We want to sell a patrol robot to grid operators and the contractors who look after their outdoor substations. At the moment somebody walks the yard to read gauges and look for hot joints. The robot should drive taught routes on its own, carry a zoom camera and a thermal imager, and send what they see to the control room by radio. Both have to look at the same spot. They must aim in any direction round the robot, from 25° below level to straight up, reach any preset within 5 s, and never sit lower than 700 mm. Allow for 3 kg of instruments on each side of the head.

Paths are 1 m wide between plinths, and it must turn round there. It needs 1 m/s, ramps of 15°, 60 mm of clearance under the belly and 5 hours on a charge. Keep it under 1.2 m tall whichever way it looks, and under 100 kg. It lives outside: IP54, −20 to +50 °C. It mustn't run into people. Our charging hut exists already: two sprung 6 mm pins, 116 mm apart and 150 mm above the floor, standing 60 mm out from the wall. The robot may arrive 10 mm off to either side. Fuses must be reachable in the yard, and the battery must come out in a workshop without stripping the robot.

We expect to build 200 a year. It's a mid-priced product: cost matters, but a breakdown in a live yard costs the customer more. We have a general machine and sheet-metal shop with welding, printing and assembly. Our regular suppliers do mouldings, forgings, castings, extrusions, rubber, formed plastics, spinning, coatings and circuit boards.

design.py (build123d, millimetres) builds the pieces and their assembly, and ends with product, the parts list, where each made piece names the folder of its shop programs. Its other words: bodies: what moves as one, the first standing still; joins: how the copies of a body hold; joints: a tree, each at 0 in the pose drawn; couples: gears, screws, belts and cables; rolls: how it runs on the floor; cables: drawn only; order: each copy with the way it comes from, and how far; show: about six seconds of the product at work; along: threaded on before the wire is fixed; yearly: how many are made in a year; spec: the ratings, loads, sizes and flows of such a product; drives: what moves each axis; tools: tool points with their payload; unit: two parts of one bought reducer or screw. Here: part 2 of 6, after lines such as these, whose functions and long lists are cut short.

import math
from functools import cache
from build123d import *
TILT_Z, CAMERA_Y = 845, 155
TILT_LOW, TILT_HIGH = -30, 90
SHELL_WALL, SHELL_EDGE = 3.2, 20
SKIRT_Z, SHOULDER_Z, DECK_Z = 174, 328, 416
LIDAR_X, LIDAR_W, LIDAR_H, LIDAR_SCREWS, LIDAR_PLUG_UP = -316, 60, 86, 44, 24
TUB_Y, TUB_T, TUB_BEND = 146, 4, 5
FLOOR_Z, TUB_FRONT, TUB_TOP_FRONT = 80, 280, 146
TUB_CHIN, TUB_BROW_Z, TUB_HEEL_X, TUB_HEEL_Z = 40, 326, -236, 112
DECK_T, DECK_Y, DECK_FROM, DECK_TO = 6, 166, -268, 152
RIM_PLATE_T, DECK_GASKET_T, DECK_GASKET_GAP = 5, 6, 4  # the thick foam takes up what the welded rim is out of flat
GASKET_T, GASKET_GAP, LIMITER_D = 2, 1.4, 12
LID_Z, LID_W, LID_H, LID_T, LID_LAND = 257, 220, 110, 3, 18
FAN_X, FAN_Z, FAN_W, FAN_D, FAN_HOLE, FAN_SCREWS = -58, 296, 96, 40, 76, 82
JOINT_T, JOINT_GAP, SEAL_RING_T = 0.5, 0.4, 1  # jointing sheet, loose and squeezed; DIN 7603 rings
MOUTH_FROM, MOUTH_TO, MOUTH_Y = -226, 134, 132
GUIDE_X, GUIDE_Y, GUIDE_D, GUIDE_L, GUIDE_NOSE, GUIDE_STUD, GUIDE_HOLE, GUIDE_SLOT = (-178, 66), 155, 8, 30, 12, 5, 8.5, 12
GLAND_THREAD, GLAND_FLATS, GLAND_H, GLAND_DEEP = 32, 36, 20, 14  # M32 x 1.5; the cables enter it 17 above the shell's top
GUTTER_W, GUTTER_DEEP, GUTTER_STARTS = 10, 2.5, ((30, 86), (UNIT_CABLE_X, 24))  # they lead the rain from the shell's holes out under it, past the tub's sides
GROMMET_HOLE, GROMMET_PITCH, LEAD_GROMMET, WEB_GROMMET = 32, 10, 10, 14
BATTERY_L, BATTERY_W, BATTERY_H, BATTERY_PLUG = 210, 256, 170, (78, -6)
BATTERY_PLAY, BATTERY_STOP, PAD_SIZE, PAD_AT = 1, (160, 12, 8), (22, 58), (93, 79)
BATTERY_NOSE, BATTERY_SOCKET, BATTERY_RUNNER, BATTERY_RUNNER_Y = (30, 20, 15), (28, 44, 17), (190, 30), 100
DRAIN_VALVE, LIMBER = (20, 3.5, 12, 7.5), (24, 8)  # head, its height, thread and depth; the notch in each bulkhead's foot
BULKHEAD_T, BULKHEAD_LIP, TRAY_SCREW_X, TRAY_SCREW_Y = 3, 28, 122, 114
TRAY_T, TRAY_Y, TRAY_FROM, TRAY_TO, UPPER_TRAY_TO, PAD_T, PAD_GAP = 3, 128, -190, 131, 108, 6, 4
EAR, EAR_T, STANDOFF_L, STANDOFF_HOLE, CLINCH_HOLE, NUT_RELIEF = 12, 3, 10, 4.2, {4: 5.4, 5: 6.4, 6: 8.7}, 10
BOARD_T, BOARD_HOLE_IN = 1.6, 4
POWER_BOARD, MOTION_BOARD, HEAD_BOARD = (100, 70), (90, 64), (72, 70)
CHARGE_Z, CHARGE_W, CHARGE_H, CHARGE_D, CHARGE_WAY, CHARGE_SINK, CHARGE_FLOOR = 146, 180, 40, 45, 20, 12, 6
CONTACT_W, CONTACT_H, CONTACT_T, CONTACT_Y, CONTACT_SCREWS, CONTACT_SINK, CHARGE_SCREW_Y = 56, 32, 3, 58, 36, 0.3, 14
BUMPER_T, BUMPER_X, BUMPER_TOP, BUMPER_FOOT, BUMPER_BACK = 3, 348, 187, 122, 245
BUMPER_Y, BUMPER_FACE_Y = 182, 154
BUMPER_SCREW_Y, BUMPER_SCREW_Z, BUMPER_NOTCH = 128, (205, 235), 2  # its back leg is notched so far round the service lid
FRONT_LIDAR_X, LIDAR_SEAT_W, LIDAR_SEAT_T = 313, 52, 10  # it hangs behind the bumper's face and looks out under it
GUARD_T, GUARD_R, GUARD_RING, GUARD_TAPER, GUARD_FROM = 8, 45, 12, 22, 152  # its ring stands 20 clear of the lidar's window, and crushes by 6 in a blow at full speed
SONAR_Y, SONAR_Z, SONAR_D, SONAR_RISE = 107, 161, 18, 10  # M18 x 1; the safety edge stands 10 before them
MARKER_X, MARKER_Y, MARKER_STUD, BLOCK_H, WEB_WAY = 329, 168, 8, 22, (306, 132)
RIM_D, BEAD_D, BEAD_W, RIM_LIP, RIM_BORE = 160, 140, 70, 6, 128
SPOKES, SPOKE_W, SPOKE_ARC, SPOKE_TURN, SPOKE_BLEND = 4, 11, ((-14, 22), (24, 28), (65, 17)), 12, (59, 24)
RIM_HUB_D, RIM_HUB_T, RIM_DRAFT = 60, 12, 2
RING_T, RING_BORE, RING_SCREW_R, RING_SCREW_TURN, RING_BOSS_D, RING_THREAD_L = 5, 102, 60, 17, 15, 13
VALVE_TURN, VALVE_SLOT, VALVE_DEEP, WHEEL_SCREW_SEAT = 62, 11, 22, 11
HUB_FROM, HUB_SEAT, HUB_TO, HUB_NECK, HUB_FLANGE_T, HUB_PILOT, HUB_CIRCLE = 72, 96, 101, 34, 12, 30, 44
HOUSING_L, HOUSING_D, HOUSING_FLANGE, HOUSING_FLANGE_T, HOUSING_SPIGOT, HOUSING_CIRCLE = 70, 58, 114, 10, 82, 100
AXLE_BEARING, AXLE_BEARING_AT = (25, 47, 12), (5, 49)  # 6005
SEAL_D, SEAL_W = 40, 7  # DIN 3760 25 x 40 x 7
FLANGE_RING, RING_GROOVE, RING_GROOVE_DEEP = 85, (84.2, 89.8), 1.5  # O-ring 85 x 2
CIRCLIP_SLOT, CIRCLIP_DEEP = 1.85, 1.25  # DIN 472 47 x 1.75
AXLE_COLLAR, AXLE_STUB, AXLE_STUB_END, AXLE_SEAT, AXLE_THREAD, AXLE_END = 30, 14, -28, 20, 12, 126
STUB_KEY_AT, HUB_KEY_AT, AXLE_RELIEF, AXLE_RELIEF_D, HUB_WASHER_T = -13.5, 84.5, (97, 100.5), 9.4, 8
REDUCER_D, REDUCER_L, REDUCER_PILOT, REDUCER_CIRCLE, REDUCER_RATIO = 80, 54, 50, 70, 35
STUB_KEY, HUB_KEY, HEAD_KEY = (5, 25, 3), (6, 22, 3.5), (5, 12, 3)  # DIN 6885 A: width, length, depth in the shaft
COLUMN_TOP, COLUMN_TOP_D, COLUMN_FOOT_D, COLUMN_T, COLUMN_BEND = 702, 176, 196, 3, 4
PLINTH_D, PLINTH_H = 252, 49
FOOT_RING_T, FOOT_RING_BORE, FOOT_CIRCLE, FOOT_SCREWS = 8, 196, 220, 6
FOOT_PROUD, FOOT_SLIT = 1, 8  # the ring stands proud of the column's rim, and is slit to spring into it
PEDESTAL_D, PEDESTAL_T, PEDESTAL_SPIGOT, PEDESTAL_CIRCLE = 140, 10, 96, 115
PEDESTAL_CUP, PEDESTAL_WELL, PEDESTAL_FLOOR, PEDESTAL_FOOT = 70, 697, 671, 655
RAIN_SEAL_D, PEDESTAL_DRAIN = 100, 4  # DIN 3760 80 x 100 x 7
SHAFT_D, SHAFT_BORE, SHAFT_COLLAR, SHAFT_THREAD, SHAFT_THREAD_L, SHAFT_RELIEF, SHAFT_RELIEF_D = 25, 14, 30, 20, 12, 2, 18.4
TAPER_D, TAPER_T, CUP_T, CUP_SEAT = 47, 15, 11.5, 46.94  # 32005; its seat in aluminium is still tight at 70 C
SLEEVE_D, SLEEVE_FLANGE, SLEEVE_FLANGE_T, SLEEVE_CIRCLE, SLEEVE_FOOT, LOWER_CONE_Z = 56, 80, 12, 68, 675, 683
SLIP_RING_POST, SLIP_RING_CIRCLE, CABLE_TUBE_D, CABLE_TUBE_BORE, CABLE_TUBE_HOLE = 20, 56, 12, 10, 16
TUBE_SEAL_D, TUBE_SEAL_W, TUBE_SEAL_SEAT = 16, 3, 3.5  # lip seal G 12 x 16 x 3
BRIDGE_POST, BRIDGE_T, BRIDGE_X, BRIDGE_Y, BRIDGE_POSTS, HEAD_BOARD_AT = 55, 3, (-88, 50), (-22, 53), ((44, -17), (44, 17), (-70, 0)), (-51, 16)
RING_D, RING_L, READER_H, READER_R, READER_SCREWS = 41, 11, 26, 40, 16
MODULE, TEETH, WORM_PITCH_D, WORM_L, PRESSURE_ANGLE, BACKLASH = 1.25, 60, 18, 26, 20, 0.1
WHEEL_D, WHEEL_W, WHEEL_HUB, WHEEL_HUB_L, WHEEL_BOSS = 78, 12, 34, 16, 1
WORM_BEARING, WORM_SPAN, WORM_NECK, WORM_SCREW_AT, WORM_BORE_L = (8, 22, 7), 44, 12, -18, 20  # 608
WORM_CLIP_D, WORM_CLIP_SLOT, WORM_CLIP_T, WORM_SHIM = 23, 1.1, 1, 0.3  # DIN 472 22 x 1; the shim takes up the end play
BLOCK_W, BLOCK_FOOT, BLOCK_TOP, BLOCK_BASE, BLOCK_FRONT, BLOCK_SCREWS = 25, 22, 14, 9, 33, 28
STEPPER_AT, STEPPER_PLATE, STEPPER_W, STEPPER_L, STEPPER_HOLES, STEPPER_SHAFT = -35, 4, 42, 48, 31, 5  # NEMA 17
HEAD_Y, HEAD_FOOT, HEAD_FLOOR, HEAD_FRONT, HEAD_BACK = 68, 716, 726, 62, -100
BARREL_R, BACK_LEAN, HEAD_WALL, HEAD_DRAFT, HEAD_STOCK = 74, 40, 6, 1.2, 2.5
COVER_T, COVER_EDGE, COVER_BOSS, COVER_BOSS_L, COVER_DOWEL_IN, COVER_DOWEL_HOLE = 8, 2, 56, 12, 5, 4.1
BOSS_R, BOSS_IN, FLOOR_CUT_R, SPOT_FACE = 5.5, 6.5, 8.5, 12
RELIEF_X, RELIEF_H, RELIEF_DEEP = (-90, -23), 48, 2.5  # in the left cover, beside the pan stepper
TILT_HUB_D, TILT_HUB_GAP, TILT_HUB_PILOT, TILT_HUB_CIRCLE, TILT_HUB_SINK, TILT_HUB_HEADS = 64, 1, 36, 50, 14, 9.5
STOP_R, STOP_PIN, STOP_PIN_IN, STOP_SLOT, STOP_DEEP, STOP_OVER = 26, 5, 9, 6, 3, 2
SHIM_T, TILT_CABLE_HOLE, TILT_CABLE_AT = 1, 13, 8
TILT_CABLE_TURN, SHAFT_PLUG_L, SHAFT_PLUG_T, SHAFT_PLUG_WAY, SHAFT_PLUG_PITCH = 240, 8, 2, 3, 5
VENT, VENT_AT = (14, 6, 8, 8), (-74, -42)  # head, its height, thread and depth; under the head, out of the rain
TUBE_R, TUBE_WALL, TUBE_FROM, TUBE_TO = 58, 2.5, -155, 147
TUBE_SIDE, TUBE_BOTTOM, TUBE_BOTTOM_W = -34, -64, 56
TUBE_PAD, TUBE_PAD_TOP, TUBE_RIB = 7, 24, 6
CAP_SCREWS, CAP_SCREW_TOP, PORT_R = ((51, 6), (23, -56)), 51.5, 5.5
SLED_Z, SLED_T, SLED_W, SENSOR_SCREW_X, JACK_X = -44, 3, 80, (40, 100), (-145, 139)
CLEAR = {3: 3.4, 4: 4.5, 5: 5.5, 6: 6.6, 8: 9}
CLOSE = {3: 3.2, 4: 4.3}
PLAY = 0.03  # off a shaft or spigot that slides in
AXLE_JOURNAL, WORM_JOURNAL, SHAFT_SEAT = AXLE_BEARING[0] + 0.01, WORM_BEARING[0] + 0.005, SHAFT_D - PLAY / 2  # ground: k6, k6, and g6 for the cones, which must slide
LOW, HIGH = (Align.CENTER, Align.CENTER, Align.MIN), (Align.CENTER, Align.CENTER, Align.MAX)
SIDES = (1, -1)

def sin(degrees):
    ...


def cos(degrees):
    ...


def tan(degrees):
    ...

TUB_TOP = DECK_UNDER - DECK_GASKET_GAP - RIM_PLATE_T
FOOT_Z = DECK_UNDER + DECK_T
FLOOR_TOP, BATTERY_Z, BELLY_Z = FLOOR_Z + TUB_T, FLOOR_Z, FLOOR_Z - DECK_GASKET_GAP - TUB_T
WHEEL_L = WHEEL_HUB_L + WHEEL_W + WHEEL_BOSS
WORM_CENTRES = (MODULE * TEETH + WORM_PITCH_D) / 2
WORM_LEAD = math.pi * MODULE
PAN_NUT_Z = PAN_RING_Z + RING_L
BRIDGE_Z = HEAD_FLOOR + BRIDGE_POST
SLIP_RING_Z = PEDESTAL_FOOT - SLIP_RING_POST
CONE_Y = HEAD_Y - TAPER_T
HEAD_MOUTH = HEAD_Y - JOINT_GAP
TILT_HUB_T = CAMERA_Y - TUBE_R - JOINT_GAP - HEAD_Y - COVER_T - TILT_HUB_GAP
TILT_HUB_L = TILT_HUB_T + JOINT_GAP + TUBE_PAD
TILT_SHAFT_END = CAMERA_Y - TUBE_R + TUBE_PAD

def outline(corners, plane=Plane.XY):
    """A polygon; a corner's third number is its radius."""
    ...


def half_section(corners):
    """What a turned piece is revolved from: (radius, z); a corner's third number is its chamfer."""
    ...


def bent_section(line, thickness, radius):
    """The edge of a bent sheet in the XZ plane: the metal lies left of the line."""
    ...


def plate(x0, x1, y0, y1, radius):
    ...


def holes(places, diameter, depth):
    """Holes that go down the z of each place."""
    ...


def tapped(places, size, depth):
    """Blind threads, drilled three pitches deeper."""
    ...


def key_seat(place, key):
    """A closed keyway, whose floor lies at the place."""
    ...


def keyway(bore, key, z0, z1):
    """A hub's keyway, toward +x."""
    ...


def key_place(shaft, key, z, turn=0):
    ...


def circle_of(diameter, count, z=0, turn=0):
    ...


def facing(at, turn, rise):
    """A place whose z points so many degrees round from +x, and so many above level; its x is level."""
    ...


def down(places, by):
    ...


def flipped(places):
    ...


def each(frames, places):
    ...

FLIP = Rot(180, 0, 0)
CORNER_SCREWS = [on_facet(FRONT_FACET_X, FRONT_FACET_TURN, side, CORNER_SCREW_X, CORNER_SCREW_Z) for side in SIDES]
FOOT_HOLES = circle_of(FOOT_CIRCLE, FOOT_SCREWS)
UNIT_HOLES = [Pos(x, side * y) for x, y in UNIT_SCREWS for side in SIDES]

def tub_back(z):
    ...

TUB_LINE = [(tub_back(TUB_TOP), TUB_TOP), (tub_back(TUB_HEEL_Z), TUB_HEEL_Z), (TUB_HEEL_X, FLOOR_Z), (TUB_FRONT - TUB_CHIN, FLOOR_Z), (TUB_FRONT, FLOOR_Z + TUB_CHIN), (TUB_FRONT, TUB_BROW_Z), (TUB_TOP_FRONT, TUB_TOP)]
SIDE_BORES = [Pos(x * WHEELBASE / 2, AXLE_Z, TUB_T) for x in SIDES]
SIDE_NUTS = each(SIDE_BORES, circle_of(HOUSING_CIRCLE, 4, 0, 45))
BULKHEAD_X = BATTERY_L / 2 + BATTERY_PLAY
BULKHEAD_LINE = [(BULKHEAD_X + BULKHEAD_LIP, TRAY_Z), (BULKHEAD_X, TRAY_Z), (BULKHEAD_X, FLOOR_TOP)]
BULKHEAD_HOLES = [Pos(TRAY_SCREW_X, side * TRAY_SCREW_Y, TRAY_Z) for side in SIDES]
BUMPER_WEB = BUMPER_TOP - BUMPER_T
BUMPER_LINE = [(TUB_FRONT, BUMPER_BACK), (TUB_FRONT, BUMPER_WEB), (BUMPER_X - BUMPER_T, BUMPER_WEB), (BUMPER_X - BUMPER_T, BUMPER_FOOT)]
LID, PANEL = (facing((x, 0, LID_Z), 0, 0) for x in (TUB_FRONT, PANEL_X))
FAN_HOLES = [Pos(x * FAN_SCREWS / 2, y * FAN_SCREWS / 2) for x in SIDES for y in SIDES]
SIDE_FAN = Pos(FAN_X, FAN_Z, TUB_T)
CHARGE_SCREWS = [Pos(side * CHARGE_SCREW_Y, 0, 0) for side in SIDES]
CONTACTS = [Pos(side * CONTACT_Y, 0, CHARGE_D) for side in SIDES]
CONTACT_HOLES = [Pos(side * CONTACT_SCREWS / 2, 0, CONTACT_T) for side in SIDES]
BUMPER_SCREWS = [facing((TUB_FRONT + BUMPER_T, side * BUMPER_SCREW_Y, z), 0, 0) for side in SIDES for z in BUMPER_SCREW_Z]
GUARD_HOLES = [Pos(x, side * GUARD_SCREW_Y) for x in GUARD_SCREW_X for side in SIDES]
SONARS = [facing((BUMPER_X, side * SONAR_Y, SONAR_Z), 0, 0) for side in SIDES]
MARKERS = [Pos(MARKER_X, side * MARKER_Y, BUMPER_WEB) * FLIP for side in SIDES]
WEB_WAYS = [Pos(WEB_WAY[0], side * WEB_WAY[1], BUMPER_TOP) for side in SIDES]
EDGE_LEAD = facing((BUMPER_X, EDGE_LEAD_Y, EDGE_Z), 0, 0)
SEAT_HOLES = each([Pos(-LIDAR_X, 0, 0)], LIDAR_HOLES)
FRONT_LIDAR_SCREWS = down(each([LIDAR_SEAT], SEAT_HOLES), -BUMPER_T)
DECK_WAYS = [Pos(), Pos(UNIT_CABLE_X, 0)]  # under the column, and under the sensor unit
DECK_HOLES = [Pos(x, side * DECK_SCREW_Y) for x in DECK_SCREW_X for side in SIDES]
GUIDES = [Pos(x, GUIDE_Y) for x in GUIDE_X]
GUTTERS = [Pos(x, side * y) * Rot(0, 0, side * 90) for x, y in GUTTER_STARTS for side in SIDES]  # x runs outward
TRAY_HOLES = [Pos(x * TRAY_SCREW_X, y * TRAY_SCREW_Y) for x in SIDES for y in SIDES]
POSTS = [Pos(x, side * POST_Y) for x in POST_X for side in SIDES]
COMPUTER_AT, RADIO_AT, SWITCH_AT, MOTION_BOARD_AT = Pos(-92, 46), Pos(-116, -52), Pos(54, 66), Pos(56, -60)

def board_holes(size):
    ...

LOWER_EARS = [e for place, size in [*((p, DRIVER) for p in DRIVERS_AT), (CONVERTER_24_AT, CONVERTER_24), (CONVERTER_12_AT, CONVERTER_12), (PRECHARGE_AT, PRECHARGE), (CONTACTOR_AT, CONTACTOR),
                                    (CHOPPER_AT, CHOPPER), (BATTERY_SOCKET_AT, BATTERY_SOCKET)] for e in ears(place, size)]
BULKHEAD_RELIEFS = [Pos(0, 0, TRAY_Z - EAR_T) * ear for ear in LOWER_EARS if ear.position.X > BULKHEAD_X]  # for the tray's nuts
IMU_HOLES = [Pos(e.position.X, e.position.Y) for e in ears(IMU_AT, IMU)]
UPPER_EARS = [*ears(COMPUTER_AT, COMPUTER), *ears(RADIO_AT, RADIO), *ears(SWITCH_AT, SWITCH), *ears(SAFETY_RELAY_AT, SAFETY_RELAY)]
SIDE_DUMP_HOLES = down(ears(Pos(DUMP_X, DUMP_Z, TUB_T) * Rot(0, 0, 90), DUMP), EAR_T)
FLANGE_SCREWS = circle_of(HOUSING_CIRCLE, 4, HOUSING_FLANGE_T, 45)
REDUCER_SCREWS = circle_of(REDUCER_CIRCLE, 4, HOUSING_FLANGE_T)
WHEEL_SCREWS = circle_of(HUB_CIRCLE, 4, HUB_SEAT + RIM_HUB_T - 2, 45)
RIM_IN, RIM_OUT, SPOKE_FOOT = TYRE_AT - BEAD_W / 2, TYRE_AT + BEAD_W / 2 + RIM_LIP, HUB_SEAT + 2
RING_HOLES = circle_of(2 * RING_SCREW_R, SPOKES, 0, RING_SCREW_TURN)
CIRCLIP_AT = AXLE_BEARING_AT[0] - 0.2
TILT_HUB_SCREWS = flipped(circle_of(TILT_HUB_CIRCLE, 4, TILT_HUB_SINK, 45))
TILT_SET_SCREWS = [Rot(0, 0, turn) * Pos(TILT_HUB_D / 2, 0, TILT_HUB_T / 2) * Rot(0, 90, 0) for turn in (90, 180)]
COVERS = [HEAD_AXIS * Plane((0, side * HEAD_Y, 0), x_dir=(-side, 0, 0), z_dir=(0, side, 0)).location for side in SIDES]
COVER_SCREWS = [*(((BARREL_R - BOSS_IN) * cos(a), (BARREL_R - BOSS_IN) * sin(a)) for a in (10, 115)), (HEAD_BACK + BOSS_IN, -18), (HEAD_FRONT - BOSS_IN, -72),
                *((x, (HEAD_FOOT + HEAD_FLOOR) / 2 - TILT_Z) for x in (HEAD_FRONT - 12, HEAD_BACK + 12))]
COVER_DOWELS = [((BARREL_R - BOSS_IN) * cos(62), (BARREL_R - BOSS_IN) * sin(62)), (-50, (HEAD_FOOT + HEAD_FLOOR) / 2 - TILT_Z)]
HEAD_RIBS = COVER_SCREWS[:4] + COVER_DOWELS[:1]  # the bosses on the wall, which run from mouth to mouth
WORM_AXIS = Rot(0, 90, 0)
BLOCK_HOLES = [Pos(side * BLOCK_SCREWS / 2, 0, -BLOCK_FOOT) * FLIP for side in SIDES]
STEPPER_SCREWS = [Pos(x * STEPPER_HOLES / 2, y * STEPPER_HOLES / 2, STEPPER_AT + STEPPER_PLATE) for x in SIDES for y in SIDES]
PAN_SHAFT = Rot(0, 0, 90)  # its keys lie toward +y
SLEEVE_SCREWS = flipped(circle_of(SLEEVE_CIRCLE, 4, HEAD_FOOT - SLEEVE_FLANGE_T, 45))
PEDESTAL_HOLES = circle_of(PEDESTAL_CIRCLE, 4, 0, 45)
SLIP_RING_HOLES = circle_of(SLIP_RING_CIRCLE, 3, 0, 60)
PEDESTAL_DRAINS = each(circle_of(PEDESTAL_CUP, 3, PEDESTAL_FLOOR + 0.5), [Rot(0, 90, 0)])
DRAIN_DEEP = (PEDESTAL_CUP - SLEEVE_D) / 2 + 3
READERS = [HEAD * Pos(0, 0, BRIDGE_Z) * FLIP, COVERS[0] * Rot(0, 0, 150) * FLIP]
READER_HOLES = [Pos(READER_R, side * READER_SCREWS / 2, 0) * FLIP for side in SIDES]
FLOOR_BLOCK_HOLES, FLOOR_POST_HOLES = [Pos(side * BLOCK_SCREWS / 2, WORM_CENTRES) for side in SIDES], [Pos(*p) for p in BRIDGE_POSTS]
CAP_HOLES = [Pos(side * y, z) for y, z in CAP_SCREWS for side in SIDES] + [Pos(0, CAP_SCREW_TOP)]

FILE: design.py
def make_tub_side():
    with BuildPart() as side:
        extrude(outline([TUB_LINE[0], *((*p, TUB_BEND + TUB_T) for p in TUB_LINE[1:-1]), TUB_LINE[-1]]), TUB_T)
        holes(SIDE_BORES, HOUSING_SPIGOT + 0.4, TUB_T)
        holes(SIDE_NUTS, CLINCH_HOLE[6], TUB_T)
        holes([SIDE_FAN], FAN_HOLE, TUB_T)
        holes(each([SIDE_FAN], FAN_HOLES) + SIDE_DUMP_HOLES, CLINCH_HOLE[4], TUB_T)
    return side.part


def rim_frame(thickness, hole):
    with BuildPart() as frame:
        extrude(plate(tub_back(TUB_TOP) - 2, DECK_TO, -DECK_Y, DECK_Y, 8), thickness)
        extrude(plate(MOUTH_FROM, MOUTH_TO, -MOUTH_Y, MOUTH_Y, 6), thickness, mode=Mode.SUBTRACT)
        holes(flipped(DECK_HOLES), hole, thickness)
        holes(flipped(GUIDES[:1]), GUIDE_HOLE, thickness)
        with BuildSketch(GUIDES[1]):
            SlotOverall(GUIDE_SLOT, GUIDE_HOLE)
        extrude(amount=thickness, mode=Mode.SUBTRACT)
    return frame.part


def make_tub_rim():
    return rim_frame(RIM_PLATE_T, 6)


def make_deck_gasket():
    return rim_frame(DECK_GASKET_T, LIMITER_D + 0.5)


def make_bulkhead():
    with BuildPart() as bulkhead:
        extrude(bent_section(BULKHEAD_LINE, BULKHEAD_T, BULKHEAD_T), TUB_Y - TUB_T, both=True)
        with BuildSketch(Plane.YZ.offset(BULKHEAD_X)):
            with Locations((0, BATTERY_Z + BATTERY_H / 2)):
                with GridLocations(TUB_Y - 16, 0, 2, 1):
                    RectangleRounded(96, 110, 20)
            with Locations((0, FLOOR_TOP)):
                RectangleRounded(LIMBER[0], 2 * LIMBER[1], 4)
        extrude(amount=BULKHEAD_T, mode=Mode.SUBTRACT)
        holes(BULKHEAD_HOLES, CLINCH_HOLE[5], BULKHEAD_T)
        holes(BULKHEAD_RELIEFS, NUT_RELIEF, BULKHEAD_T)
    return bulkhead.part


def make_battery_stop():
    with BuildPart() as stop:
        extrude(plate(-BATTERY_STOP[0] / 2, BATTERY_STOP[0] / 2, -BATTERY_STOP[1] / 2, BATTERY_STOP[1] / 2, 3), BATTERY_STOP[2])
    return stop.part


def make_battery_pad():
    with BuildPart() as pad:
        extrude(plate(-PAD_SIZE[0] / 2, PAD_SIZE[0] / 2, -PAD_SIZE[1] / 2, PAD_SIZE[1] / 2, 3), PAD_T)
    return pad.part


def make_lower_tray():
    with BuildPart() as tray:
        extrude(plate(TRAY_FROM, TRAY_TO, -TRAY_Y, TRAY_Y, 6), -TRAY_T)
        with BuildSketch():
            with Locations(BATTERY_PLUG):
                RectangleRounded(BATTERY_NOSE[0] + 5, BATTERY_NOSE[1] + 5, 4)
        extrude(amount=-TRAY_T, mode=Mode.SUBTRACT)
        holes(TRAY_HOLES, 6, TRAY_T)
        holes(POSTS, CLINCH_HOLE[5], TRAY_T)
        holes(down(LOWER_EARS, EAR_T), CLINCH_HOLE[4], TRAY_T)
    return tray.part


def make_upper_tray():
    with BuildPart() as tray:
        extrude(plate(TRAY_FROM, UPPER_TRAY_TO, -TRAY_Y, TRAY_Y, 6), -TRAY_T)
        with BuildSketch():
            with Locations((48, 6)):
                RectangleRounded(70, 40, 10)  # cable way
            with Locations((-20, -58)):
                RectangleRounded(44, 58, 10)  # cable way to the safety relay
        extrude(amount=-TRAY_T, mode=Mode.SUBTRACT)
        holes(POSTS, 6, TRAY_T)
        holes(down(UPPER_EARS, EAR_T), CLINCH_HOLE[4], TRAY_T)
        holes(each([MOTION_BOARD_AT], board_holes(MOTION_BOARD)), STANDOFF_HOLE, TRAY_T)
    return tray.part


def make_deck_plate():
    with BuildPart() as deck:
        extrude(plate(DECK_FROM, DECK_TO, -DECK_Y, DECK_Y, 8), -DECK_T)
        with BuildSketch():
            with Locations(*each(GUTTERS, [Pos(DECK_Y / 2, 0)])):
                SlotCenterToCenter(DECK_Y, GUTTER_W)
        extrude(amount=-GUTTER_DEEP, mode=Mode.SUBTRACT)
        holes(DECK_WAYS, GLAND_THREAD + 0.5, DECK_T)
        holes(GUIDES, GUIDE_STUD, DECK_T)
        holes(FOOT_HOLES, CLEAR[6], DECK_T)
        holes(UNIT_HOLES, CLEAR[5], DECK_T)
        holes(DECK_HOLES, 5, DECK_T)
        holes(IMU_HOLES, 4, DECK_T)
    return deck.part


def bare_board(size):
    with BuildPart() as board:
        extrude(plate(-size[0] / 2, size[0] / 2, -size[1] / 2, size[1] / 2, 2), BOARD_T)
        holes(flipped(board_holes(size)), 3.2, BOARD_T)
    return board.part


def make_power_board():
    return bare_board(POWER_BOARD)


def make_motion_board():
    return bare_board(MOTION_BOARD)


def make_head_board():
    return bare_board(HEAD_BOARD)


def make_charge_block():
    with BuildPart() as block:
        Box(CHARGE_W, CHARGE_H, CHARGE_D, align=LOW)
        holes(CONTACTS, CHARGE_WAY, CHARGE_D)
        holes(down(CHARGE_SCREWS, -CHARGE_D), CHARGE_SINK, CHARGE_D - CHARGE_FLOOR)
        holes(flipped(CHARGE_SCREWS), CLEAR[5], CHARGE_D)
        tapped(down(each(CONTACTS, CONTACT_HOLES), CONTACT_T), 4, 12)
    return block.part


CONTACT_SEAT = 2 * (1.12 * 4 + CONTACT_SINK)


def make_charge_contact():
    with BuildPart() as contact:
        extrude(plate(-CONTACT_W / 2, CONTACT_W / 2, -CONTACT_H / 2, CONTACT_H / 2, 4), CONTACT_T)
        holes(CONTACT_HOLES, CLEAR[4], CONTACT_T)
        with Locations(*CONTACT_HOLES):  # the screws' heads lie below the face
            Cone(2, CONTACT_SEAT / 2, CONTACT_SEAT / 2 - 2, align=HIGH, mode=Mode.SUBTRACT)
    return contact.part


# ======== Bumper


def make_bumper():
    with BuildPart() as bumper:
        extrude(bent_section(BUMPER_LINE, BUMPER_T, BUMPER_T), BUMPER_Y, both=True)
        for side in SIDES:  # the web runs on past both legs, for the lamps
            for x, align in ((TUB_FRONT + 2 * BUMPER_T + 2, Align.MAX), (BUMPER_X - 2 * BUMPER_T - 2, Align.MIN)):
                with Locations((x, side * (BUMPER_FACE_Y + 25), BUMPER_WEB)):
                    Box(30, 50, 150, align=(align, Align.CENTER, Align.CENTER), mode=Mode.SUBTRACT)
        extrude(LID * plate(-LID_W / 2 - BUMPER_NOTCH, LID_W / 2 + BUMPER_NOTCH, -LID_H / 2 - BUMPER_NOTCH, LID_H / 2, 8), BUMPER_T, mode=Mode.SUBTRACT)
        holes(BUMPER_SCREWS, 6, BUMPER_T)
        holes(SONARS, SONAR_D + 0.5, BUMPER_T)
        holes(MARKERS, MARKER_STUD + 0.5, BUMPER_T)
        holes(WEB_WAYS, WEB_GROMMET, BUMPER_T)
        holes([EDGE_LEAD], 6, BUMPER_T)
        holes(FRONT_LIDAR_SCREWS, CLEAR[4], BUMPER_T)
    return bumper.part


def make_lidar_seat():
    """Sets the front lidar's window below the bumper's face."""
    with BuildPart() as seat:
        extrude(plate(-LIDAR_SEAT_W / 2, LIDAR_SEAT_W / 2, -LIDAR_W / 2, LIDAR_W / 2, 6), LIDAR_SEAT_T)
        holes(SEAT_HOLES, CLEAR[4], LIDAR_SEAT_T)
    return seat.part


def make_lidar_guard():
    """A skid under the front lidar: a kerb or a stone meets its ring first, and dirt falls through it."""
    nose = Vector(FRONT_LIDAR_X + GUARD_R * sin(GUARD_TAPER), GUARD_R * cos(GUARD_TAPER))
    chin = TUB_FRONT - TUB_CHIN
    half = nose.Y + (nose.X - chin) * tan(GUARD_TAPER)
    with BuildPart() as guard:
        with BuildSketch():
            with BuildLine():
                FilletPolyline((nose.X, nose.Y), (chin, half), (GUARD_FROM, half), (GUARD_FROM, -half), (chin, -half), (nose.X, -nose.Y), radius=8)
                CenterArc((FRONT_LIDAR_X, 0), GUARD_R, GUARD_TAPER - 90, 180 - 2 * GUARD_TAPER)
            make_face()
        extrude(amount=GUARD_T, dir=(0, 0, -1))
        holes([Pos(FRONT_LIDAR_X, 0)], 2 * (GUARD_R - GUARD_RING), GUARD_T)
        holes(GUARD_HOLES, 6, GUARD_T)
    return guard.part


def corner_block(side):
    """Holds the shell's front corner on the bumper."""
    screw = CORNER_SCREWS[side < 0] * Pos(0, 0, -SHELL_WALL)
    with BuildPart() as block:
        extrude(Pos(0, 0, BUMPER_TOP) * plate(MARKER_X - 9, MARKER_X + 12, side * (BUMPER_FACE_Y + 3), side * (BUMPER_Y + 30), 2), BLOCK_H)
        split(bisect_by=Plane(screw), keep=Keep.BOTTOM)
        holes([Pos(MARKER_X, side * MARKER_Y, BUMPER_TOP + BLOCK_H)], MARKER_STUD + 0.5, BLOCK_H)
        holes([screw], 6, 10)
    return block.part


def make_left_corner_block():
    return corner_block(1)


def make_right_corner_block():
    return corner_block(-1)


# ======== Wheel drive


def make_axle_housing():
    bore, shoulder = AXLE_BEARING[1] / 2, AXLE_BEARING_AT[1] + AXLE_BEARING[2]
    with BuildPart() as housing:
        revolve(half_section([(REDUCER_PILOT / 2, -TUB_T, 0.4), (HOUSING_SPIGOT / 2, -TUB_T, 0.8), (HOUSING_SPIGOT / 2, 0), (HOUSING_FLANGE / 2, 0, 0.5), (HOUSING_FLANGE / 2, HOUSING_FLANGE_T, 1), (HOUSING_D / 2, HOUSING_FLANGE_T),
                              (HOUSING_D / 2, HOUSING_L, 1), (SEAL_D / 2, HOUSING_L, 0.6), (SEAL_D / 2, HOUSING_L - SEAL_W - 0.5), (SEAL_D / 2 - 1, HOUSING_L - SEAL_W - 0.5), (SEAL_D / 2 - 1, shoulder), (bore, shoulder),
                              (bore, CIRCLIP_AT), (bore + CIRCLIP_DEEP, CIRCLIP_AT), (bore + CIRCLIP_DEEP, CIRCLIP_AT - CIRCLIP_SLOT), (bore, CIRCLIP_AT - CIRCLIP_SLOT), (bore, 3 - TUB_T, 0.6), (REDUCER_PILOT / 2, 3 - TUB_T)]), Axis.Z)
        with BuildSketch():  # O-ring groove
            Circle(RING_GROOVE[1] / 2)
            Circle(RING_GROOVE[0] / 2, mode=Mode.SUBTRACT)
        extrude(amount=RING_GROOVE_DEEP, mode=Mode.SUBTRACT)
        holes(FLANGE_SCREWS, CLEAR[6], HOUSING_FLANGE_T)
        holes(REDUCER_SCREWS, CLEAR[5], HOUSING_FLANGE_T + TUB_T)
    return housing.part


def make_axle():
    stub, seat, journal, collar = (AXLE_STUB - PLAY) / 2, (AXLE_SEAT - PLAY) / 2, AXLE_JOURNAL / 2, AXLE_COLLAR / 2
    inner, outer, (relief, thread) = AXLE_BEARING_AT[0] + AXLE_BEARING[2], AXLE_BEARING_AT[1], AXLE_RELIEF
    with BuildPart() as axle:
        revolve(half_section([(0, AXLE_STUB_END), (stub, AXLE_STUB_END, 0.8), (stub, 2), (journal, 2, 0.8), (journal, inner), (collar, inner, 0.3), (collar, outer, 0.3), (journal, outer), (journal, HUB_FROM, 0.8), (seat, HUB_FROM),
                              (seat, relief, 0.6), (AXLE_RELIEF_D / 2, relief), (AXLE_RELIEF_D / 2, thread), (AXLE_THREAD / 2, thread), (AXLE_THREAD / 2, AXLE_END, 1.2), (0, AXLE_END)]), Axis.Z)
        key_seat(key_place(AXLE_STUB, STUB_KEY, STUB_KEY_AT), STUB_KEY)
        key_seat(key_place(AXLE_SEAT, HUB_KEY, HUB_KEY_AT), HUB_KEY)
    return axle.part


def make_wheel_hub():
    pilot = (HUB_PILOT - 2 * PLAY) / 2
    with BuildPart() as hub:
        revolve(half_section([(AXLE_SEAT / 2, HUB_FROM, 0.4), (HUB_NECK / 2, HUB_FROM, 0.5), (HUB_NECK / 2, HUB_SEAT - HUB_FLANGE_T), (RIM_HUB_D / 2, HUB_SEAT - HUB_FLANGE_T, 0.5), (RIM_HUB_D / 2, HUB_SEAT, 0.5),
                              (pilot, HUB_SEAT), (pilot, HUB_TO, 0.6), (AXLE_SEAT / 2, HUB_TO, 0.3)]), Axis.Z)
        keyway(AXLE_SEAT, HUB_KEY, HUB_FROM, HUB_TO)
        holes(circle_of(HUB_CIRCLE, 4, HUB_SEAT, 45), 6, HUB_FLANGE_T)
    return hub.part


def rim_wall(z):
    """Radius of the rim's cast inside, which opens both ways from the spokes' foot."""
    return RIM_BORE / 2 + abs(z - SPOKE_FOOT) * tan(RIM_DRAFT)


@cache
def rim_spider():
    """Hub and swept spokes as cast."""
    top, draft = RIM_OUT - 3, tan(RIM_DRAFT)
    with BuildPart() as spoke:
        for z in (SPOKE_FOOT, top):
            with BuildSketch(Plane.XY.offset(z)):
                SlotArc(Edge.make_three_point_arc(*SPOKE_ARC), SPOKE_W - 2 * (z - SPOKE_FOOT) * draft)
        loft()
        with Locations((*SPOKE_BLEND, SPOKE_FOOT)):  # fills the sharp corner at the wall
            Cone(SPOKE_W / 2 + 1, SPOKE_W / 2 + 1 - (top - SPOKE_FOOT) * draft, top - SPOKE_FOOT, align=LOW)
    with BuildPart() as spider:
        with PolarLocations(0, SPOKES):
            add(spoke.part)
        with Locations((0, 0, SPOKE_FOOT)):
            Cone(RIM_HUB_D / 2, RIM_HUB_D / 2 - RIM_HUB_T * draft, RIM_HUB_T, align=LOW)
        revolve(half_section([(0, SPOKE_FOOT), (BEAD_D / 2 - 2, SPOKE_FOOT), (BEAD_D / 2 - 2, top - 1), (RIM_HUB_D / 2 + 1, HUB_SEAT + RIM_HUB_T), (0, HUB_SEAT + RIM_HUB_T)]), Axis.Z, mode=Mode.INTERSECT)
    return spider.part


def rim_bosses(foot):
    """The bosses of the ring's screws, which stand under the spokes' ends."""
    corners = lambda r: [(-r, -r, r - 0.5), (BEAD_D / 2 - RING_SCREW_R - 2, -r), (BEAD_D / 2 - RING_SCREW_R - 2, r), (-r, r, r - 0.5)]
    for place in RING_HOLES:
        loft([place * outline(corners(RING_BOSS_D / 2 - (SPOKE_FOOT - z) * tan(1)), Plane.XY.offset(z)) for z in (foot, SPOKE_FOOT)])

def make_rim():
    lip = RIM_OUT - RIM_LIP
    with BuildPart() as rim:
        revolve(half_section([(rim_wall(RIM_IN), RIM_IN), (BEAD_D / 2, RIM_IN, 1), (BEAD_D / 2, lip), (RIM_D / 2, lip, 1), (RIM_D / 2, RIM_OUT, 2), (rim_wall(RIM_OUT), RIM_OUT, 1.5), (RIM_BORE / 2, SPOKE_FOOT)]), Axis.Z)
        add(rim_spider())
        with Locations((0, 0, HUB_SEAT)):
            Cylinder(RIM_HUB_D / 2 - 1, SPOKE_FOOT - HUB_SEAT, align=LOW)
        rim_bosses(RIM_IN)
        revolve(half_section([(0, HUB_SEAT), (HUB_PILOT / 2 + 0.6, HUB_SEAT), (HUB_PILOT / 2, HUB_SEAT + 0.6), (HUB_PILOT / 2, RIM_OUT), (0, RIM_OUT)]), Axis.Z, mode=Mode.SUBTRACT)
        holes(WHEEL_SCREWS, CLEAR[6], RIM_HUB_T)
        holes(flipped(WHEEL_SCREWS), WHEEL_SCREW_SEAT, 10)
        tapped(flipped(down(RING_HOLES, -RIM_IN)), 6, RING_THREAD_L)
        with Locations(Rot(0, 0, VALVE_TURN) * Pos(BEAD_D / 2, 0, RIM_IN)):
            Box(20, VALVE_SLOT, VALVE_DEEP, align=LOW, mode=Mode.SUBTRACT)
    return rim.part


def make_rim_ring():
    with BuildPart() as ring:
        Cylinder(RIM_D / 2, RING_T, align=HIGH)
        holes([Pos()], RING_BORE, RING_T)
        holes(RING_HOLES, CLEAR[6], RING_T)
    return ring.part


# ======== Column and pan joint


def column_inside():
    """The column's inside as it is spun, from its top face: (radius, depth)."""
    step = COLUMN_TOP - DECK_Z - PLINTH_H
    return [(PEDESTAL_SPIGOT / 2 + 0.5, 0), (COLUMN_TOP_D / 2 - COLUMN_T, 0), (COLUMN_FOOT_D / 2 - COLUMN_T, step), (PLINTH_D / 2 - COLUMN_T, step), (PLINTH_D / 2 - COLUMN_T, COLUMN_TOP - COLUMN_T - FOOT_Z - FOOT_PROUD)]


def make_column():
    with BuildPart() as column:
        revolve(bent_section(column_inside()[::-1], COLUMN_T, COLUMN_BEND), Axis.Z)
        holes(PEDESTAL_HOLES, CLEAR[8], COLUMN_T)
    return column.part


def make_foot_ring():
    with BuildPart() as ring:
        Cylinder(PLINTH_D / 2 - COLUMN_T - 0.2, FOOT_RING_T, align=LOW)
        holes([FLIP], FOOT_RING_BORE, FOOT_RING_T)
        holes(flipped(FOOT_HOLES), 6, FOOT_RING_T)
        Box(FOOT_SLIT, PLINTH_D, FOOT_RING_T, align=(Align.CENTER, Align.MIN, Align.MIN), mode=Mode.SUBTRACT)
    return ring.part


def ring_gasket(bore, outside, screws, size):
    with BuildPart() as gasket:
        Cylinder(outside / 2 - 0.3, JOINT_T)
        holes([Pos(0, 0, JOINT_T)], bore + 0.5, 2 * JOINT_T)
        holes(down(screws, -JOINT_T), CLEAR[size], 2 * JOINT_T)
    return gasket.part


def make_pedestal_gasket():
    return ring_gasket(PEDESTAL_SPIGOT, PEDESTAL_D, PEDESTAL_HOLES, 8)


def make_sleeve_gasket():
    return ring_gasket(SLEEVE_D, SLEEVE_FLANGE, circle_of(SLEEVE_CIRCLE, 4, 0, 45), 5)


def make_pedestal():
    top, under, well = COLUMN_TOP + PEDESTAL_T, COLUMN_TOP + JOINT_GAP, PEDESTAL_WELL
    with BuildPart() as pedestal:
        revolve(half_section([(SHAFT_D / 2, PEDESTAL_FOOT, 0.4), (PEDESTAL_CUP / 2, PEDESTAL_FOOT, 1), (PEDESTAL_CUP / 2, well - 6), (PEDESTAL_SPIGOT / 2, well - 6, 1), (PEDESTAL_SPIGOT / 2, under), (PEDESTAL_D / 2, under, 0.5),
                              (PEDESTAL_D / 2, top, 1), (RAIN_SEAL_D / 2, top, 0.6), (RAIN_SEAL_D / 2, top - SEAL_W), (SLEEVE_FLANGE / 2 + 2, top - SEAL_W, 0.5), (SLEEVE_FLANGE / 2 + 2, well),
                              (SLEEVE_D / 2 + 2, well, 0.5), (SLEEVE_D / 2 + 2, PEDESTAL_FLOOR), (SHAFT_D / 2, PEDESTAL_FLOOR, 0.6)]), Axis.Z)
        with Locations(PAN_SHAFT):
            keyway(SHAFT_D, HEAD_KEY, PEDESTAL_FOOT, PEDESTAL_FLOOR)
        holes(down(PEDESTAL_HOLES, -top), 8, PEDESTAL_T)
        tapped(flipped(down(SLIP_RING_HOLES, -PEDESTAL_FOOT)), 3, 7)
        holes(PEDESTAL_DRAINS, PEDESTAL_DRAIN, DRAIN_DEEP)  # lower than the keyway's mouth, and clear of the slip ring
    return pedestal.part


PAN_SHOULDERS = PEDESTAL_FOOT + 1, PAN_NUT_Z - 1
TUBE_SEAL_Z = PAN_SHOULDERS[0] - SHAFT_THREAD_L + TUBE_SEAL_SEAT
PAN_KEYS = [key_place(SHAFT_D, HEAD_KEY, z) for z in ((PEDESTAL_FOOT + PEDESTAL_FLOOR + 1) / 2, HEAD_FLOOR + WHEEL_L / 2)]


def make_pan_shaft():
    r, thread, relief, (foot, top) = SHAFT_SEAT / 2, SHAFT_THREAD / 2, SHAFT_RELIEF_D / 2, PAN_SHOULDERS
    with BuildPart() as shaft:
        revolve(half_section([(SHAFT_BORE / 2, TUBE_SEAL_Z), (TUBE_SEAL_D / 2, TUBE_SEAL_Z), (TUBE_SEAL_D / 2, foot - SHAFT_THREAD_L, 0.3),
                              (thread, foot - SHAFT_THREAD_L, 0.7), (thread, foot - SHAFT_RELIEF), (relief, foot - SHAFT_RELIEF), (relief, foot), (r, foot, 0.5), (r, PEDESTAL_FLOOR),
                              (SHAFT_COLLAR / 2, PEDESTAL_FLOOR, 0.8), (SHAFT_COLLAR / 2, LOWER_CONE_Z, 0.3), (r, LOWER_CONE_Z), (r, top, 0.5), (relief, top), (relief, top + SHAFT_RELIEF), (thread, top + SHAFT_RELIEF),
                              (thread, top + SHAFT_THREAD_L, 0.7), (SHAFT_BORE / 2, top + SHAFT_THREAD_L, 0.5)]), Axis.Z)
        for place in PAN_KEYS:
            key_seat(place, HEAD_KEY)
    return shaft.part


def make_pan_sleeve():
    r, cup, land, under, over = SLEEVE_D / 2, CUP_SEAT / 2, TAPER_D / 2 - 3, HEAD_FOOT - SLEEVE_FLANGE_T, HEAD_FOOT - JOINT_GAP
    with BuildPart() as sleeve:
        revolve(half_section([(cup, SLEEVE_FOOT, 0.6), (r, SLEEVE_FOOT, 0.5), (r, under), (SLEEVE_FLANGE / 2, under, 1.2), (SLEEVE_FLANGE / 2, over, 0.3), (r - PLAY / 2, over), (r - PLAY / 2, HEAD_FLOOR - 1, 0.8),
                              (cup, HEAD_FLOOR - 1, 0.6), (cup, HEAD_FLOOR - TAPER_T), (land, HEAD_FLOOR - TAPER_T), (land, LOWER_CONE_Z + TAPER_T), (cup, LOWER_CONE_Z + TAPER_T)]), Axis.Z)
        holes(SLEEVE_SCREWS, CLEAR[5], SLEEVE_FLANGE_T)
    return sleeve.part


CABLE_TUBE_L = BRIDGE_Z + BRIDGE_T - SLIP_RING_Z


def make_cable_tube():
    with BuildPart() as tube:
        revolve(half_section([(CABLE_TUBE_BORE / 2, -CABLE_TUBE_L), (CABLE_TUBE_D / 2, -CABLE_TUBE_L), (CABLE_TUBE_D / 2, 0, 0.5), (CABLE_TUBE_BORE / 2, 0)]), Axis.Z)
    return tube.part


def make_bridge():
    with BuildPart() as bridge:
        extrude(outline([(BRIDGE_X[0], BRIDGE_Y[0], 3), (BRIDGE_X[1], BRIDGE_Y[0], 3), (BRIDGE_X[1], -BRIDGE_Y[0], 3), (16, -BRIDGE_Y[0], 6), (-12, BRIDGE_Y[1], 6), (BRIDGE_X[0], BRIDGE_Y[1], 3)]), -BRIDGE_T)
        holes([Pos()], CABLE_TUBE_HOLE, BRIDGE_T)
        holes(FLOOR_POST_HOLES, CLOSE[4], BRIDGE_T)
        holes(flipped(READER_HOLES), CLOSE[3], BRIDGE_T)
        holes(each([Pos(*HEAD_BOARD_AT)], board_holes(HEAD_BOARD)), STANDOFF_HOLE, BRIDGE_T)
    return bridge.part


# ======== Worm drive


def wheel_outline(z):
    """The teeth that the worm's thread cuts, so far from the wheel's middle; a tooth points along +x."""
    pitch = MODULE * TEETH / 2

    def flank(side, reach):
        """Radius and angle of the point that touches the worm so far from its axis."""
        across = math.sqrt(reach * reach - z * z)
        along = side * (worm_gap(reach) - BACKLASH) / 2 + MODULE / 2 * math.atan2(z, across)
        slope = side * tan(PRESSURE_ANGLE) * across / reach - MODULE / 2 * z / reach**2
        x, y = WORM_CENTRES - across, (WORM_PITCH_D / 2 - across) / slope
        return math.hypot(x, y), math.atan2(y, x) - (y - along) / pitch

    def at_radius(side, radius):
        near, far = abs(z) + 1.5, WORM_TIP + 1
        for _ in range(30):
            near, far = ((near + far) / 2, far) if flank(side, (near + far) / 2)[0] > radius else (near, (near + far) / 2)
        return radius, flank(side, near)[1]

    throat = lambda reach: WORM_CENTRES - math.sqrt(reach * reach - z * z)
    root, tip = throat(WORM_TIP + MODULE / 4), min(throat(WORM_ROOT + MODULE / 4), WHEEL_D / 2)
    rising, falling = ([at_radius(side, radius) for radius in (root, (root + tip) / 2, tip)][::-side] for side in (-1, 1))
    point = lambda k, radius, angle: Vector(radius, 0, z).rotate(Axis.Z, 360 * k / TEETH + math.degrees(angle))
    edges = []
    for k in range(TEETH):
        up, back = ([point(k, *p) for p in line] for line in (rising, falling))
        edges += [Edge.make_three_point_arc(*up), Edge.make_line(up[-1], back[0]), Edge.make_three_point_arc(*back), Edge.make_line(back[-1], point(k + 1, *rising[0]))]
    return Face(Wire(edges))


WHEEL_FOOT, WHEEL_TOP = -WHEEL_W / 2 - WHEEL_HUB_L, WHEEL_W / 2 + WHEEL_BOSS


def make_worm_wheel():
    """Bought; its throat wraps round the worm, which bears on it along a line."""
    with BuildPart() as wheel:
        loft([wheel_outline(k * WHEEL_W / 4) for k in range(-2, 3)])
        holes([Pos(0, 0, WHEEL_TOP)], SHAFT_D + 4, WHEEL_L)
        revolve(half_section([(SHAFT_D / 2, WHEEL_FOOT, 0.5), (WHEEL_HUB / 2, WHEEL_FOOT, 0.5), (WHEEL_HUB / 2, WHEEL_TOP, 0.3), (SHAFT_D / 2, WHEEL_TOP, 0.5)]), Axis.Z)
        keyway(SHAFT_D, HEAD_KEY, WHEEL_FOOT, WHEEL_TOP)
    return wheel.part


WORM_TIP, WORM_ROOT = WORM_PITCH_D / 2 + MODULE, WORM_PITCH_D / 2 - 1.25 * MODULE
WORM_END = WORM_SPAN / 2 + WORM_BEARING[2]
WORM_SCREW = Pos(0, -WORM_NECK / 2, WORM_SCREW_AT) * Rot(90, 0, 0)


def worm_gap(radius):
    """Width of the worm's groove."""
    return WORM_LEAD / 2 + 2 * (radius - WORM_PITCH_D / 2) * tan(PRESSURE_ANGLE)


def worm_blank():
    journal, neck = WORM_JOURNAL / 2, WORM_NECK / 2
    half = [(journal, WORM_END, 0.4), (journal, WORM_SPAN / 2), (neck, WORM_SPAN / 2, 0.3), (neck, WORM_L / 2, 0.7), (WORM_TIP, WORM_L / 2, 1.5)]
    with BuildPart() as blank:
        revolve(half_section([(0, WORM_END), *half, *((c[0], -c[1], *c[2:]) for c in half[::-1]), (0, -WORM_END)]), Axis.Z)
    return blank.part


def make_worm():
    groove = outline([(r, side * worm_gap(r) / 2) for r, side in ((WORM_ROOT, -1), (WORM_TIP + 0.3, -1), (WORM_TIP + 0.3, 1), (WORM_ROOT, 1))], Plane.XZ)
    with BuildPart() as turn:
        sweep(groove, Edge.make_helix(WORM_LEAD, WORM_LEAD, WORM_PITCH_D / 2), is_frenet=True)
    with BuildPart() as worm:
        add(worm_blank().rotate(Axis.Z, 100))
        for k in range(-4, 4):
            with Locations((0, 0, k * WORM_LEAD)):
                add(turn.part, mode=Mode.SUBTRACT)
        holes([Pos(0, 0, -WORM_END) * FLIP], STEPPER_SHAFT, WORM_BORE_L)
        holes(down([WORM_SCREW], -1), 3, WORM_NECK / 2 + 1)
    return worm.part


WORM_CLIPS = (-WORM_END - WORM_CLIP_T, WORM_END + WORM_SHIM + WORM_CLIP_T - WORM_CLIP_SLOT)  # where the grooves begin


def make_worm_block():
    with BuildPart() as block:
        extrude(outline([(-STEPPER_W / 2, -BLOCK_FOOT, 2), (STEPPER_W / 2, -BLOCK_FOOT, 2), (STEPPER_W / 2, STEPPER_W / 2, 2), (-STEPPER_W / 2, STEPPER_W / 2, 2)], Plane.YZ.offset(STEPPER_AT)), STEPPER_PLATE)
        extrude(outline([(-BLOCK_W / 2, -BLOCK_FOOT), (BLOCK_W / 2, -BLOCK_FOOT), (BLOCK_W / 2, BLOCK_TOP, 4), (-BLOCK_W / 2, BLOCK_TOP, 4)], Plane.YZ.offset(STEPPER_AT)), BLOCK_FRONT - STEPPER_AT)
        with Locations((0, 0, BLOCK_BASE - BLOCK_FOOT)):
            Box(WORM_SPAN - 2, STEPPER_W, STEPPER_W, align=LOW, mode=Mode.SUBTRACT)
        holes([WORM_AXIS * Pos(0, 0, BLOCK_FRONT)], WORM_BEARING[1], BLOCK_FRONT - STEPPER_AT)
        holes([WORM_AXIS * Pos(0, 0, z + WORM_CLIP_SLOT) for z in WORM_CLIPS], WORM_CLIP_D, WORM_CLIP_SLOT)
        holes(each([WORM_AXIS], STEPPER_SCREWS), CLEAR[3], STEPPER_PLATE)
        holes(BLOCK_HOLES, 5, BLOCK_BASE)
    return block.part


# ======== Head


def head_outline(grow, foot, plane, hand=1):
    """The head seen from the side, about the tilt axis, grown by so much."""
    r, front, back = BARREL_R + grow, HEAD_FRONT + grow, HEAD_BACK - grow
    waist, tangent = (front, -math.sqrt(r * r - front * front)), (-r * cos(BACK_LEAN), r * sin(BACK_LEAN))
    nape = (back, (r + back * cos(BACK_LEAN)) / sin(BACK_LEAN))
    turned = lambda *points: [(hand * x, z) for x, z in points]
    with BuildSketch(plane) as sketch:
        with BuildLine():
            Polyline(*turned(tangent, nape, (back, foot - TILT_Z), (front, foot - TILT_Z), waist))
            ThreePointArc(*turned(waist, (0, r), tangent))
        make_face()
        for corner, radius in zip(turned(waist, nape, (back, foot - TILT_Z), (front, foot - TILT_Z)), (12 - grow, 16 + grow, 4, 4)):
            fillet(sketch.vertices().sort_by_distance((*corner, 0))[0], radius)
    return sketch.sketch


@cache
def head_casting():
    """Parted in the middle, with draft toward both mouths, and stock on the mouths and the floor."""
    end = HEAD_Y + HEAD_STOCK
    draft = end * tan(HEAD_DRAFT)
    planes = [(Plane.XZ.offset(y), grow) for y, grow in ((-end, 0), (0, draft), (end, 0))]
    with BuildPart() as casting:
        loft([head_outline(grow, HEAD_FOOT - 2 - grow, plane) for plane, grow in planes], ruled=True)
        loft([head_outline(-HEAD_WALL - grow, HEAD_FLOOR + 1.5 + grow, plane) for plane, grow in planes], ruled=True, mode=Mode.SUBTRACT)
        with Locations(*[Pos(x, 0, z) * Rot(side * 90, 0, 0) for x, z in HEAD_RIBS for side in SIDES]):
            Cone(BOSS_R + draft, BOSS_R, end, align=LOW)
    return casting.part


def floor_cut():
    """The floor is milled flat inside."""
    with BuildSketch(Plane.XZ) as cut:
        with Locations(((HEAD_BACK + HEAD_FRONT) / 2, HEAD_FLOOR + FLOOR_CUT_R - TILT_Z)):
            SlotOverall(HEAD_FRONT - HEAD_BACK - 2 * (HEAD_WALL + 1.8), 2 * FLOOR_CUT_R)
    return cut.sketch


def make_head_housing():
    under = Pos(0, 0, HEAD_FOOT - TILT_Z)
    mouths = lambda points: [Pos(x, side * HEAD_MOUTH, z) * Rot(-side * 90, 0, 0) for x, z in points for side in SIDES]
    with BuildPart() as housing:
        add(head_casting())
        with Locations(under):
            Box(300, 2 * HEAD_MOUTH, 300, align=LOW, mode=Mode.INTERSECT)
        extrude(floor_cut(), HEAD_Y, both=True, mode=Mode.SUBTRACT)
        floor = HEAD_FLOOR - HEAD_FOOT + 3
        holes([under * FLIP], SLEEVE_D, floor)
        holes(flipped(each([under], circle_of(SLEEVE_CIRCLE, 4, 0, 45))), 5, floor)
        holes(flipped(each([under], FLOOR_BLOCK_HOLES)), CLEAR[5], floor)  # their play sets the mesh
        holes(flipped(each([under], FLOOR_POST_HOLES)), CLOSE[4], floor)
        holes([under * Pos(*VENT_AT) * FLIP], VENT[2], floor)
        holes(flipped(each([under], FLOOR_BLOCK_HOLES + FLOOR_POST_HOLES)), SPOT_FACE, SEAL_RING_T)
        tapped(mouths(COVER_SCREWS), 4, 10)
        holes(mouths(COVER_DOWELS), 4, 8)
    return housing.part


def make_cover_gasket():
    with BuildPart() as gasket:
        with BuildSketch(mode=Mode.PRIVATE) as opening:
            add(head_outline(-HEAD_WALL, HEAD_FLOOR, Plane.XY))
            with Locations(*HEAD_RIBS):
                Circle(BOSS_R, mode=Mode.SUBTRACT)
        with BuildSketch():
            add(head_outline(-0.2, HEAD_FOOT + 0.2, Plane.XY))
            add(opening.sketch, mode=Mode.SUBTRACT)
            with Locations(*COVER_SCREWS, *COVER_DOWELS):
                Circle(CLEAR[4] / 2, mode=Mode.SUBTRACT)
        extrude(amount=JOINT_T / 2, both=True)
    return gasket.part


def stop_arc(hand):
    """The groove of the tilt's stop pin."""
    return [(hand * STOP_R * cos(90 + a), STOP_R * sin(90 + a)) for a in (TILT_LOW - STOP_OVER, (TILT_LOW + TILT_HIGH) / 2, TILT_HIGH + STOP_OVER)]


def side_cover(hand, through, diameter, relief=None):
    """hand: 1 if the robot's front lies toward +x; through: the places of what is screwed to its inside; relief: a pocket there."""
    with BuildPart() as cover:
        extrude(head_outline(0, HEAD_FOOT, Plane.XY, hand), COVER_T, dir=(0, 0, 1))
        fillet(cover.edges().group_by(Axis.Z)[-1], COVER_EDGE)
        Cylinder(COVER_BOSS / 2, COVER_BOSS_L, align=HIGH)
        revolve(half_section([(0, -COVER_BOSS_L), (CUP_SEAT / 2 + 0.5, -COVER_BOSS_L), (CUP_SEAT / 2, 0.5 - COVER_BOSS_L), (CUP_SEAT / 2, 0), (SEAL_D / 2, 0), (SEAL_D / 2, COVER_T - 0.5), (SEAL_D / 2 + 0.5, COVER_T), (0, COVER_T)]), Axis.Z, mode=Mode.SUBTRACT)
        with BuildSketch(Plane.XY.offset(COVER_T)):
            SlotArc(Edge.make_three_point_arc(*stop_arc(hand)), STOP_SLOT)
        extrude(amount=STOP_DEEP, dir=(0, 0, -1), mode=Mode.SUBTRACT)
        holes([Pos(hand * x, z, COVER_T) for x, z in COVER_SCREWS], CLEAR[4], COVER_T)
        holes([Pos(hand * x, z) * FLIP for x, z in COVER_DOWELS], COVER_DOWEL_HOLE, COVER_DOWEL_IN)
        holes(through, diameter, COVER_T)
        if relief:
            extrude(relief, RELIEF_DEEP, dir=(0, 0, 1), mode=Mode.SUBTRACT)
    return cover.part


LEFT_COVER = -1, down(each([COVERS[0].inverse() * READERS[1]], READER_HOLES), -COVER_T), CLOSE[3], plate(-RELIEF_X[1], -RELIEF_X[0], HEAD_FLOOR - TILT_Z, HEAD_FLOOR - TILT_Z + RELIEF_H, 6)
RIGHT_COVER = 1, [Pos(side * BLOCK_SCREWS / 2, -WORM_CENTRES, COVER_T) for side in SIDES], CLEAR[5]


def make_left_cover():
    return side_cover(*LEFT_COVER)


def make_right_cover():
    return side_cover(*RIGHT_COVER)


TILT_WHEEL_AT = WHEEL_BOSS + WHEEL_W / 2 - CONE_Y
TILT_RING_AT = CONE_Y - SHIM_T - RING_L
TILT_KEYS = [key_place(SHAFT_D, HEAD_KEY, z) for z in (TILT_SHAFT_END - 11, 11 - TILT_SHAFT_END, WHEEL_L / 2 - CONE_Y)]
TILT_CABLE = Rot(0, 0, TILT_CABLE_TURN) * Pos(SHAFT_COLLAR / 2, 0, TILT_CABLE_AT) * Rot(0, 90, 0)


def make_tilt_shaft():
    r, collar, end = SHAFT_SEAT / 2, SHAFT_COLLAR / 2, TILT_SHAFT_END
    with BuildPart() as shaft:
        revolve(half_section([(SHAFT_BORE / 2, -end, 0.5), (r, -end, 1), (r, WHEEL_L - CONE_Y), (collar, WHEEL_L - CONE_Y, 0.3), (collar, TILT_RING_AT, 0.3), (r, TILT_RING_AT), (r, end, 1), (SHAFT_BORE / 2, end, 0.5)]), Axis.Z)
        for place in TILT_KEYS:
            key_seat(place, HEAD_KEY)
        holes([TILT_CABLE], TILT_CABLE_HOLE, collar)
    return shaft.part


def make_tilt_hub():
    end, pilot = TILT_HUB_L, TILT_HUB_PILOT / 2 - PLAY
    with BuildPart() as hub:
        revolve(half_section([(SHAFT_D / 2, 0, 0.6), (TILT_HUB_D / 2, 0, 0.8), (TILT_HUB_D / 2, TILT_HUB_T, 0.5), (pilot, TILT_HUB_T), (pilot, end, 0.8), (SHAFT_D / 2, end, 0.3)]), Axis.Z)
        keyway(SHAFT_D, HEAD_KEY, 0, end)
        holes(TILT_HUB_SCREWS, CLEAR[5], TILT_HUB_T)
        holes(flipped(TILT_HUB_SCREWS), TILT_HUB_HEADS, TILT_HUB_SINK)
        holes(TILT_SET_SCREWS, 5, TILT_HUB_D / 2 - SHAFT_BORE / 2)
        holes([Pos(STOP_R, 0, 0) * FLIP], STOP_PIN, STOP_PIN_IN)
    return hub.part


def make_hub_gasket():
    return ring_gasket(TILT_HUB_PILOT, TILT_HUB_D, circle_of(TILT_HUB_CIRCLE, 4, 0, 45), 5)


# ======== Camera housings


def housing_outline(inset, plane=Plane.XY):
    """Round above, bevelled below."""
    r, side, bottom, flat = TUBE_R - inset, TUBE_SIDE + inset * tan(22.5), TUBE_BOTTOM + inset, TUBE_BOTTOM_W / 2 - inset * tan(22.5)
    with BuildSketch(plane) as sketch:
        with BuildLine():
            FilletPolyline((r, 0), (r, side), (flat, bottom), (-flat, bottom), (-r, side), (-r, 0), radius=max(10 - inset, 1))
            CenterArc((0, 0), r, 0, 180)
        make_face()
    return sketch.sketch


@cache
def tube_section(side):
    """The extrusion; its thick pad, for the hub, lies toward the head."""
    slot = SLED_W / 2 + 0.3
    with BuildSketch() as ribs:
        with Locations(*CAP_HOLES):
            Circle(PORT_R)
        with Locations(*[(k * CAP_SCREWS[1][0], CAP_SCREWS[1][1] - PORT_R) for k in SIDES], *[(k * (CAP_SCREWS[0][0] + PORT_R), CAP_SCREWS[0][1]) for k in SIDES], (0, CAP_SCREW_TOP + PORT_R)):
            Rectangle(2 * PORT_R, 2 * PORT_R)
        with Locations((0, TUBE_BOTTOM)):
            RectangleRounded(14, 2 * TUBE_RIB, 2)
        with Locations((-side * TUBE_R, (TUBE_PAD_TOP + TUBE_SIDE) / 2)):
            Rectangle(2 * TUBE_PAD, TUBE_PAD_TOP - TUBE_SIDE)
        with Locations(*[(k * (slot + 6), SLED_Z + SLED_T / 2) for k in SIDES]):
            Rectangle(20, SLED_T + 5.4)
        with Locations((0, SLED_Z + SLED_T / 2 - 0.15)):
            Rectangle(2 * slot, SLED_T + 0.3, mode=Mode.SUBTRACT)
    with BuildSketch() as room:
        add(housing_outline(TUBE_WALL))
        add(ribs.sketch, mode=Mode.SUBTRACT)
    with BuildSketch() as section:
        add(housing_outline(0))
        add(outline([(-side * TUBE_R, -5), (-side * TUBE_R, TUBE_PAD_TOP, 1), (-side * (TUBE_R - 10), TUBE_PAD_TOP), (-side * (TUBE_R - 10), -5)]))
        add(room.faces().sort_by(SortBy.AREA)[-1], mode=Mode.SUBTRACT)
    return section.sketch


def tube_pad(side):
    return facing((0, -side * TUBE_R, 0), -side * 90, 0)
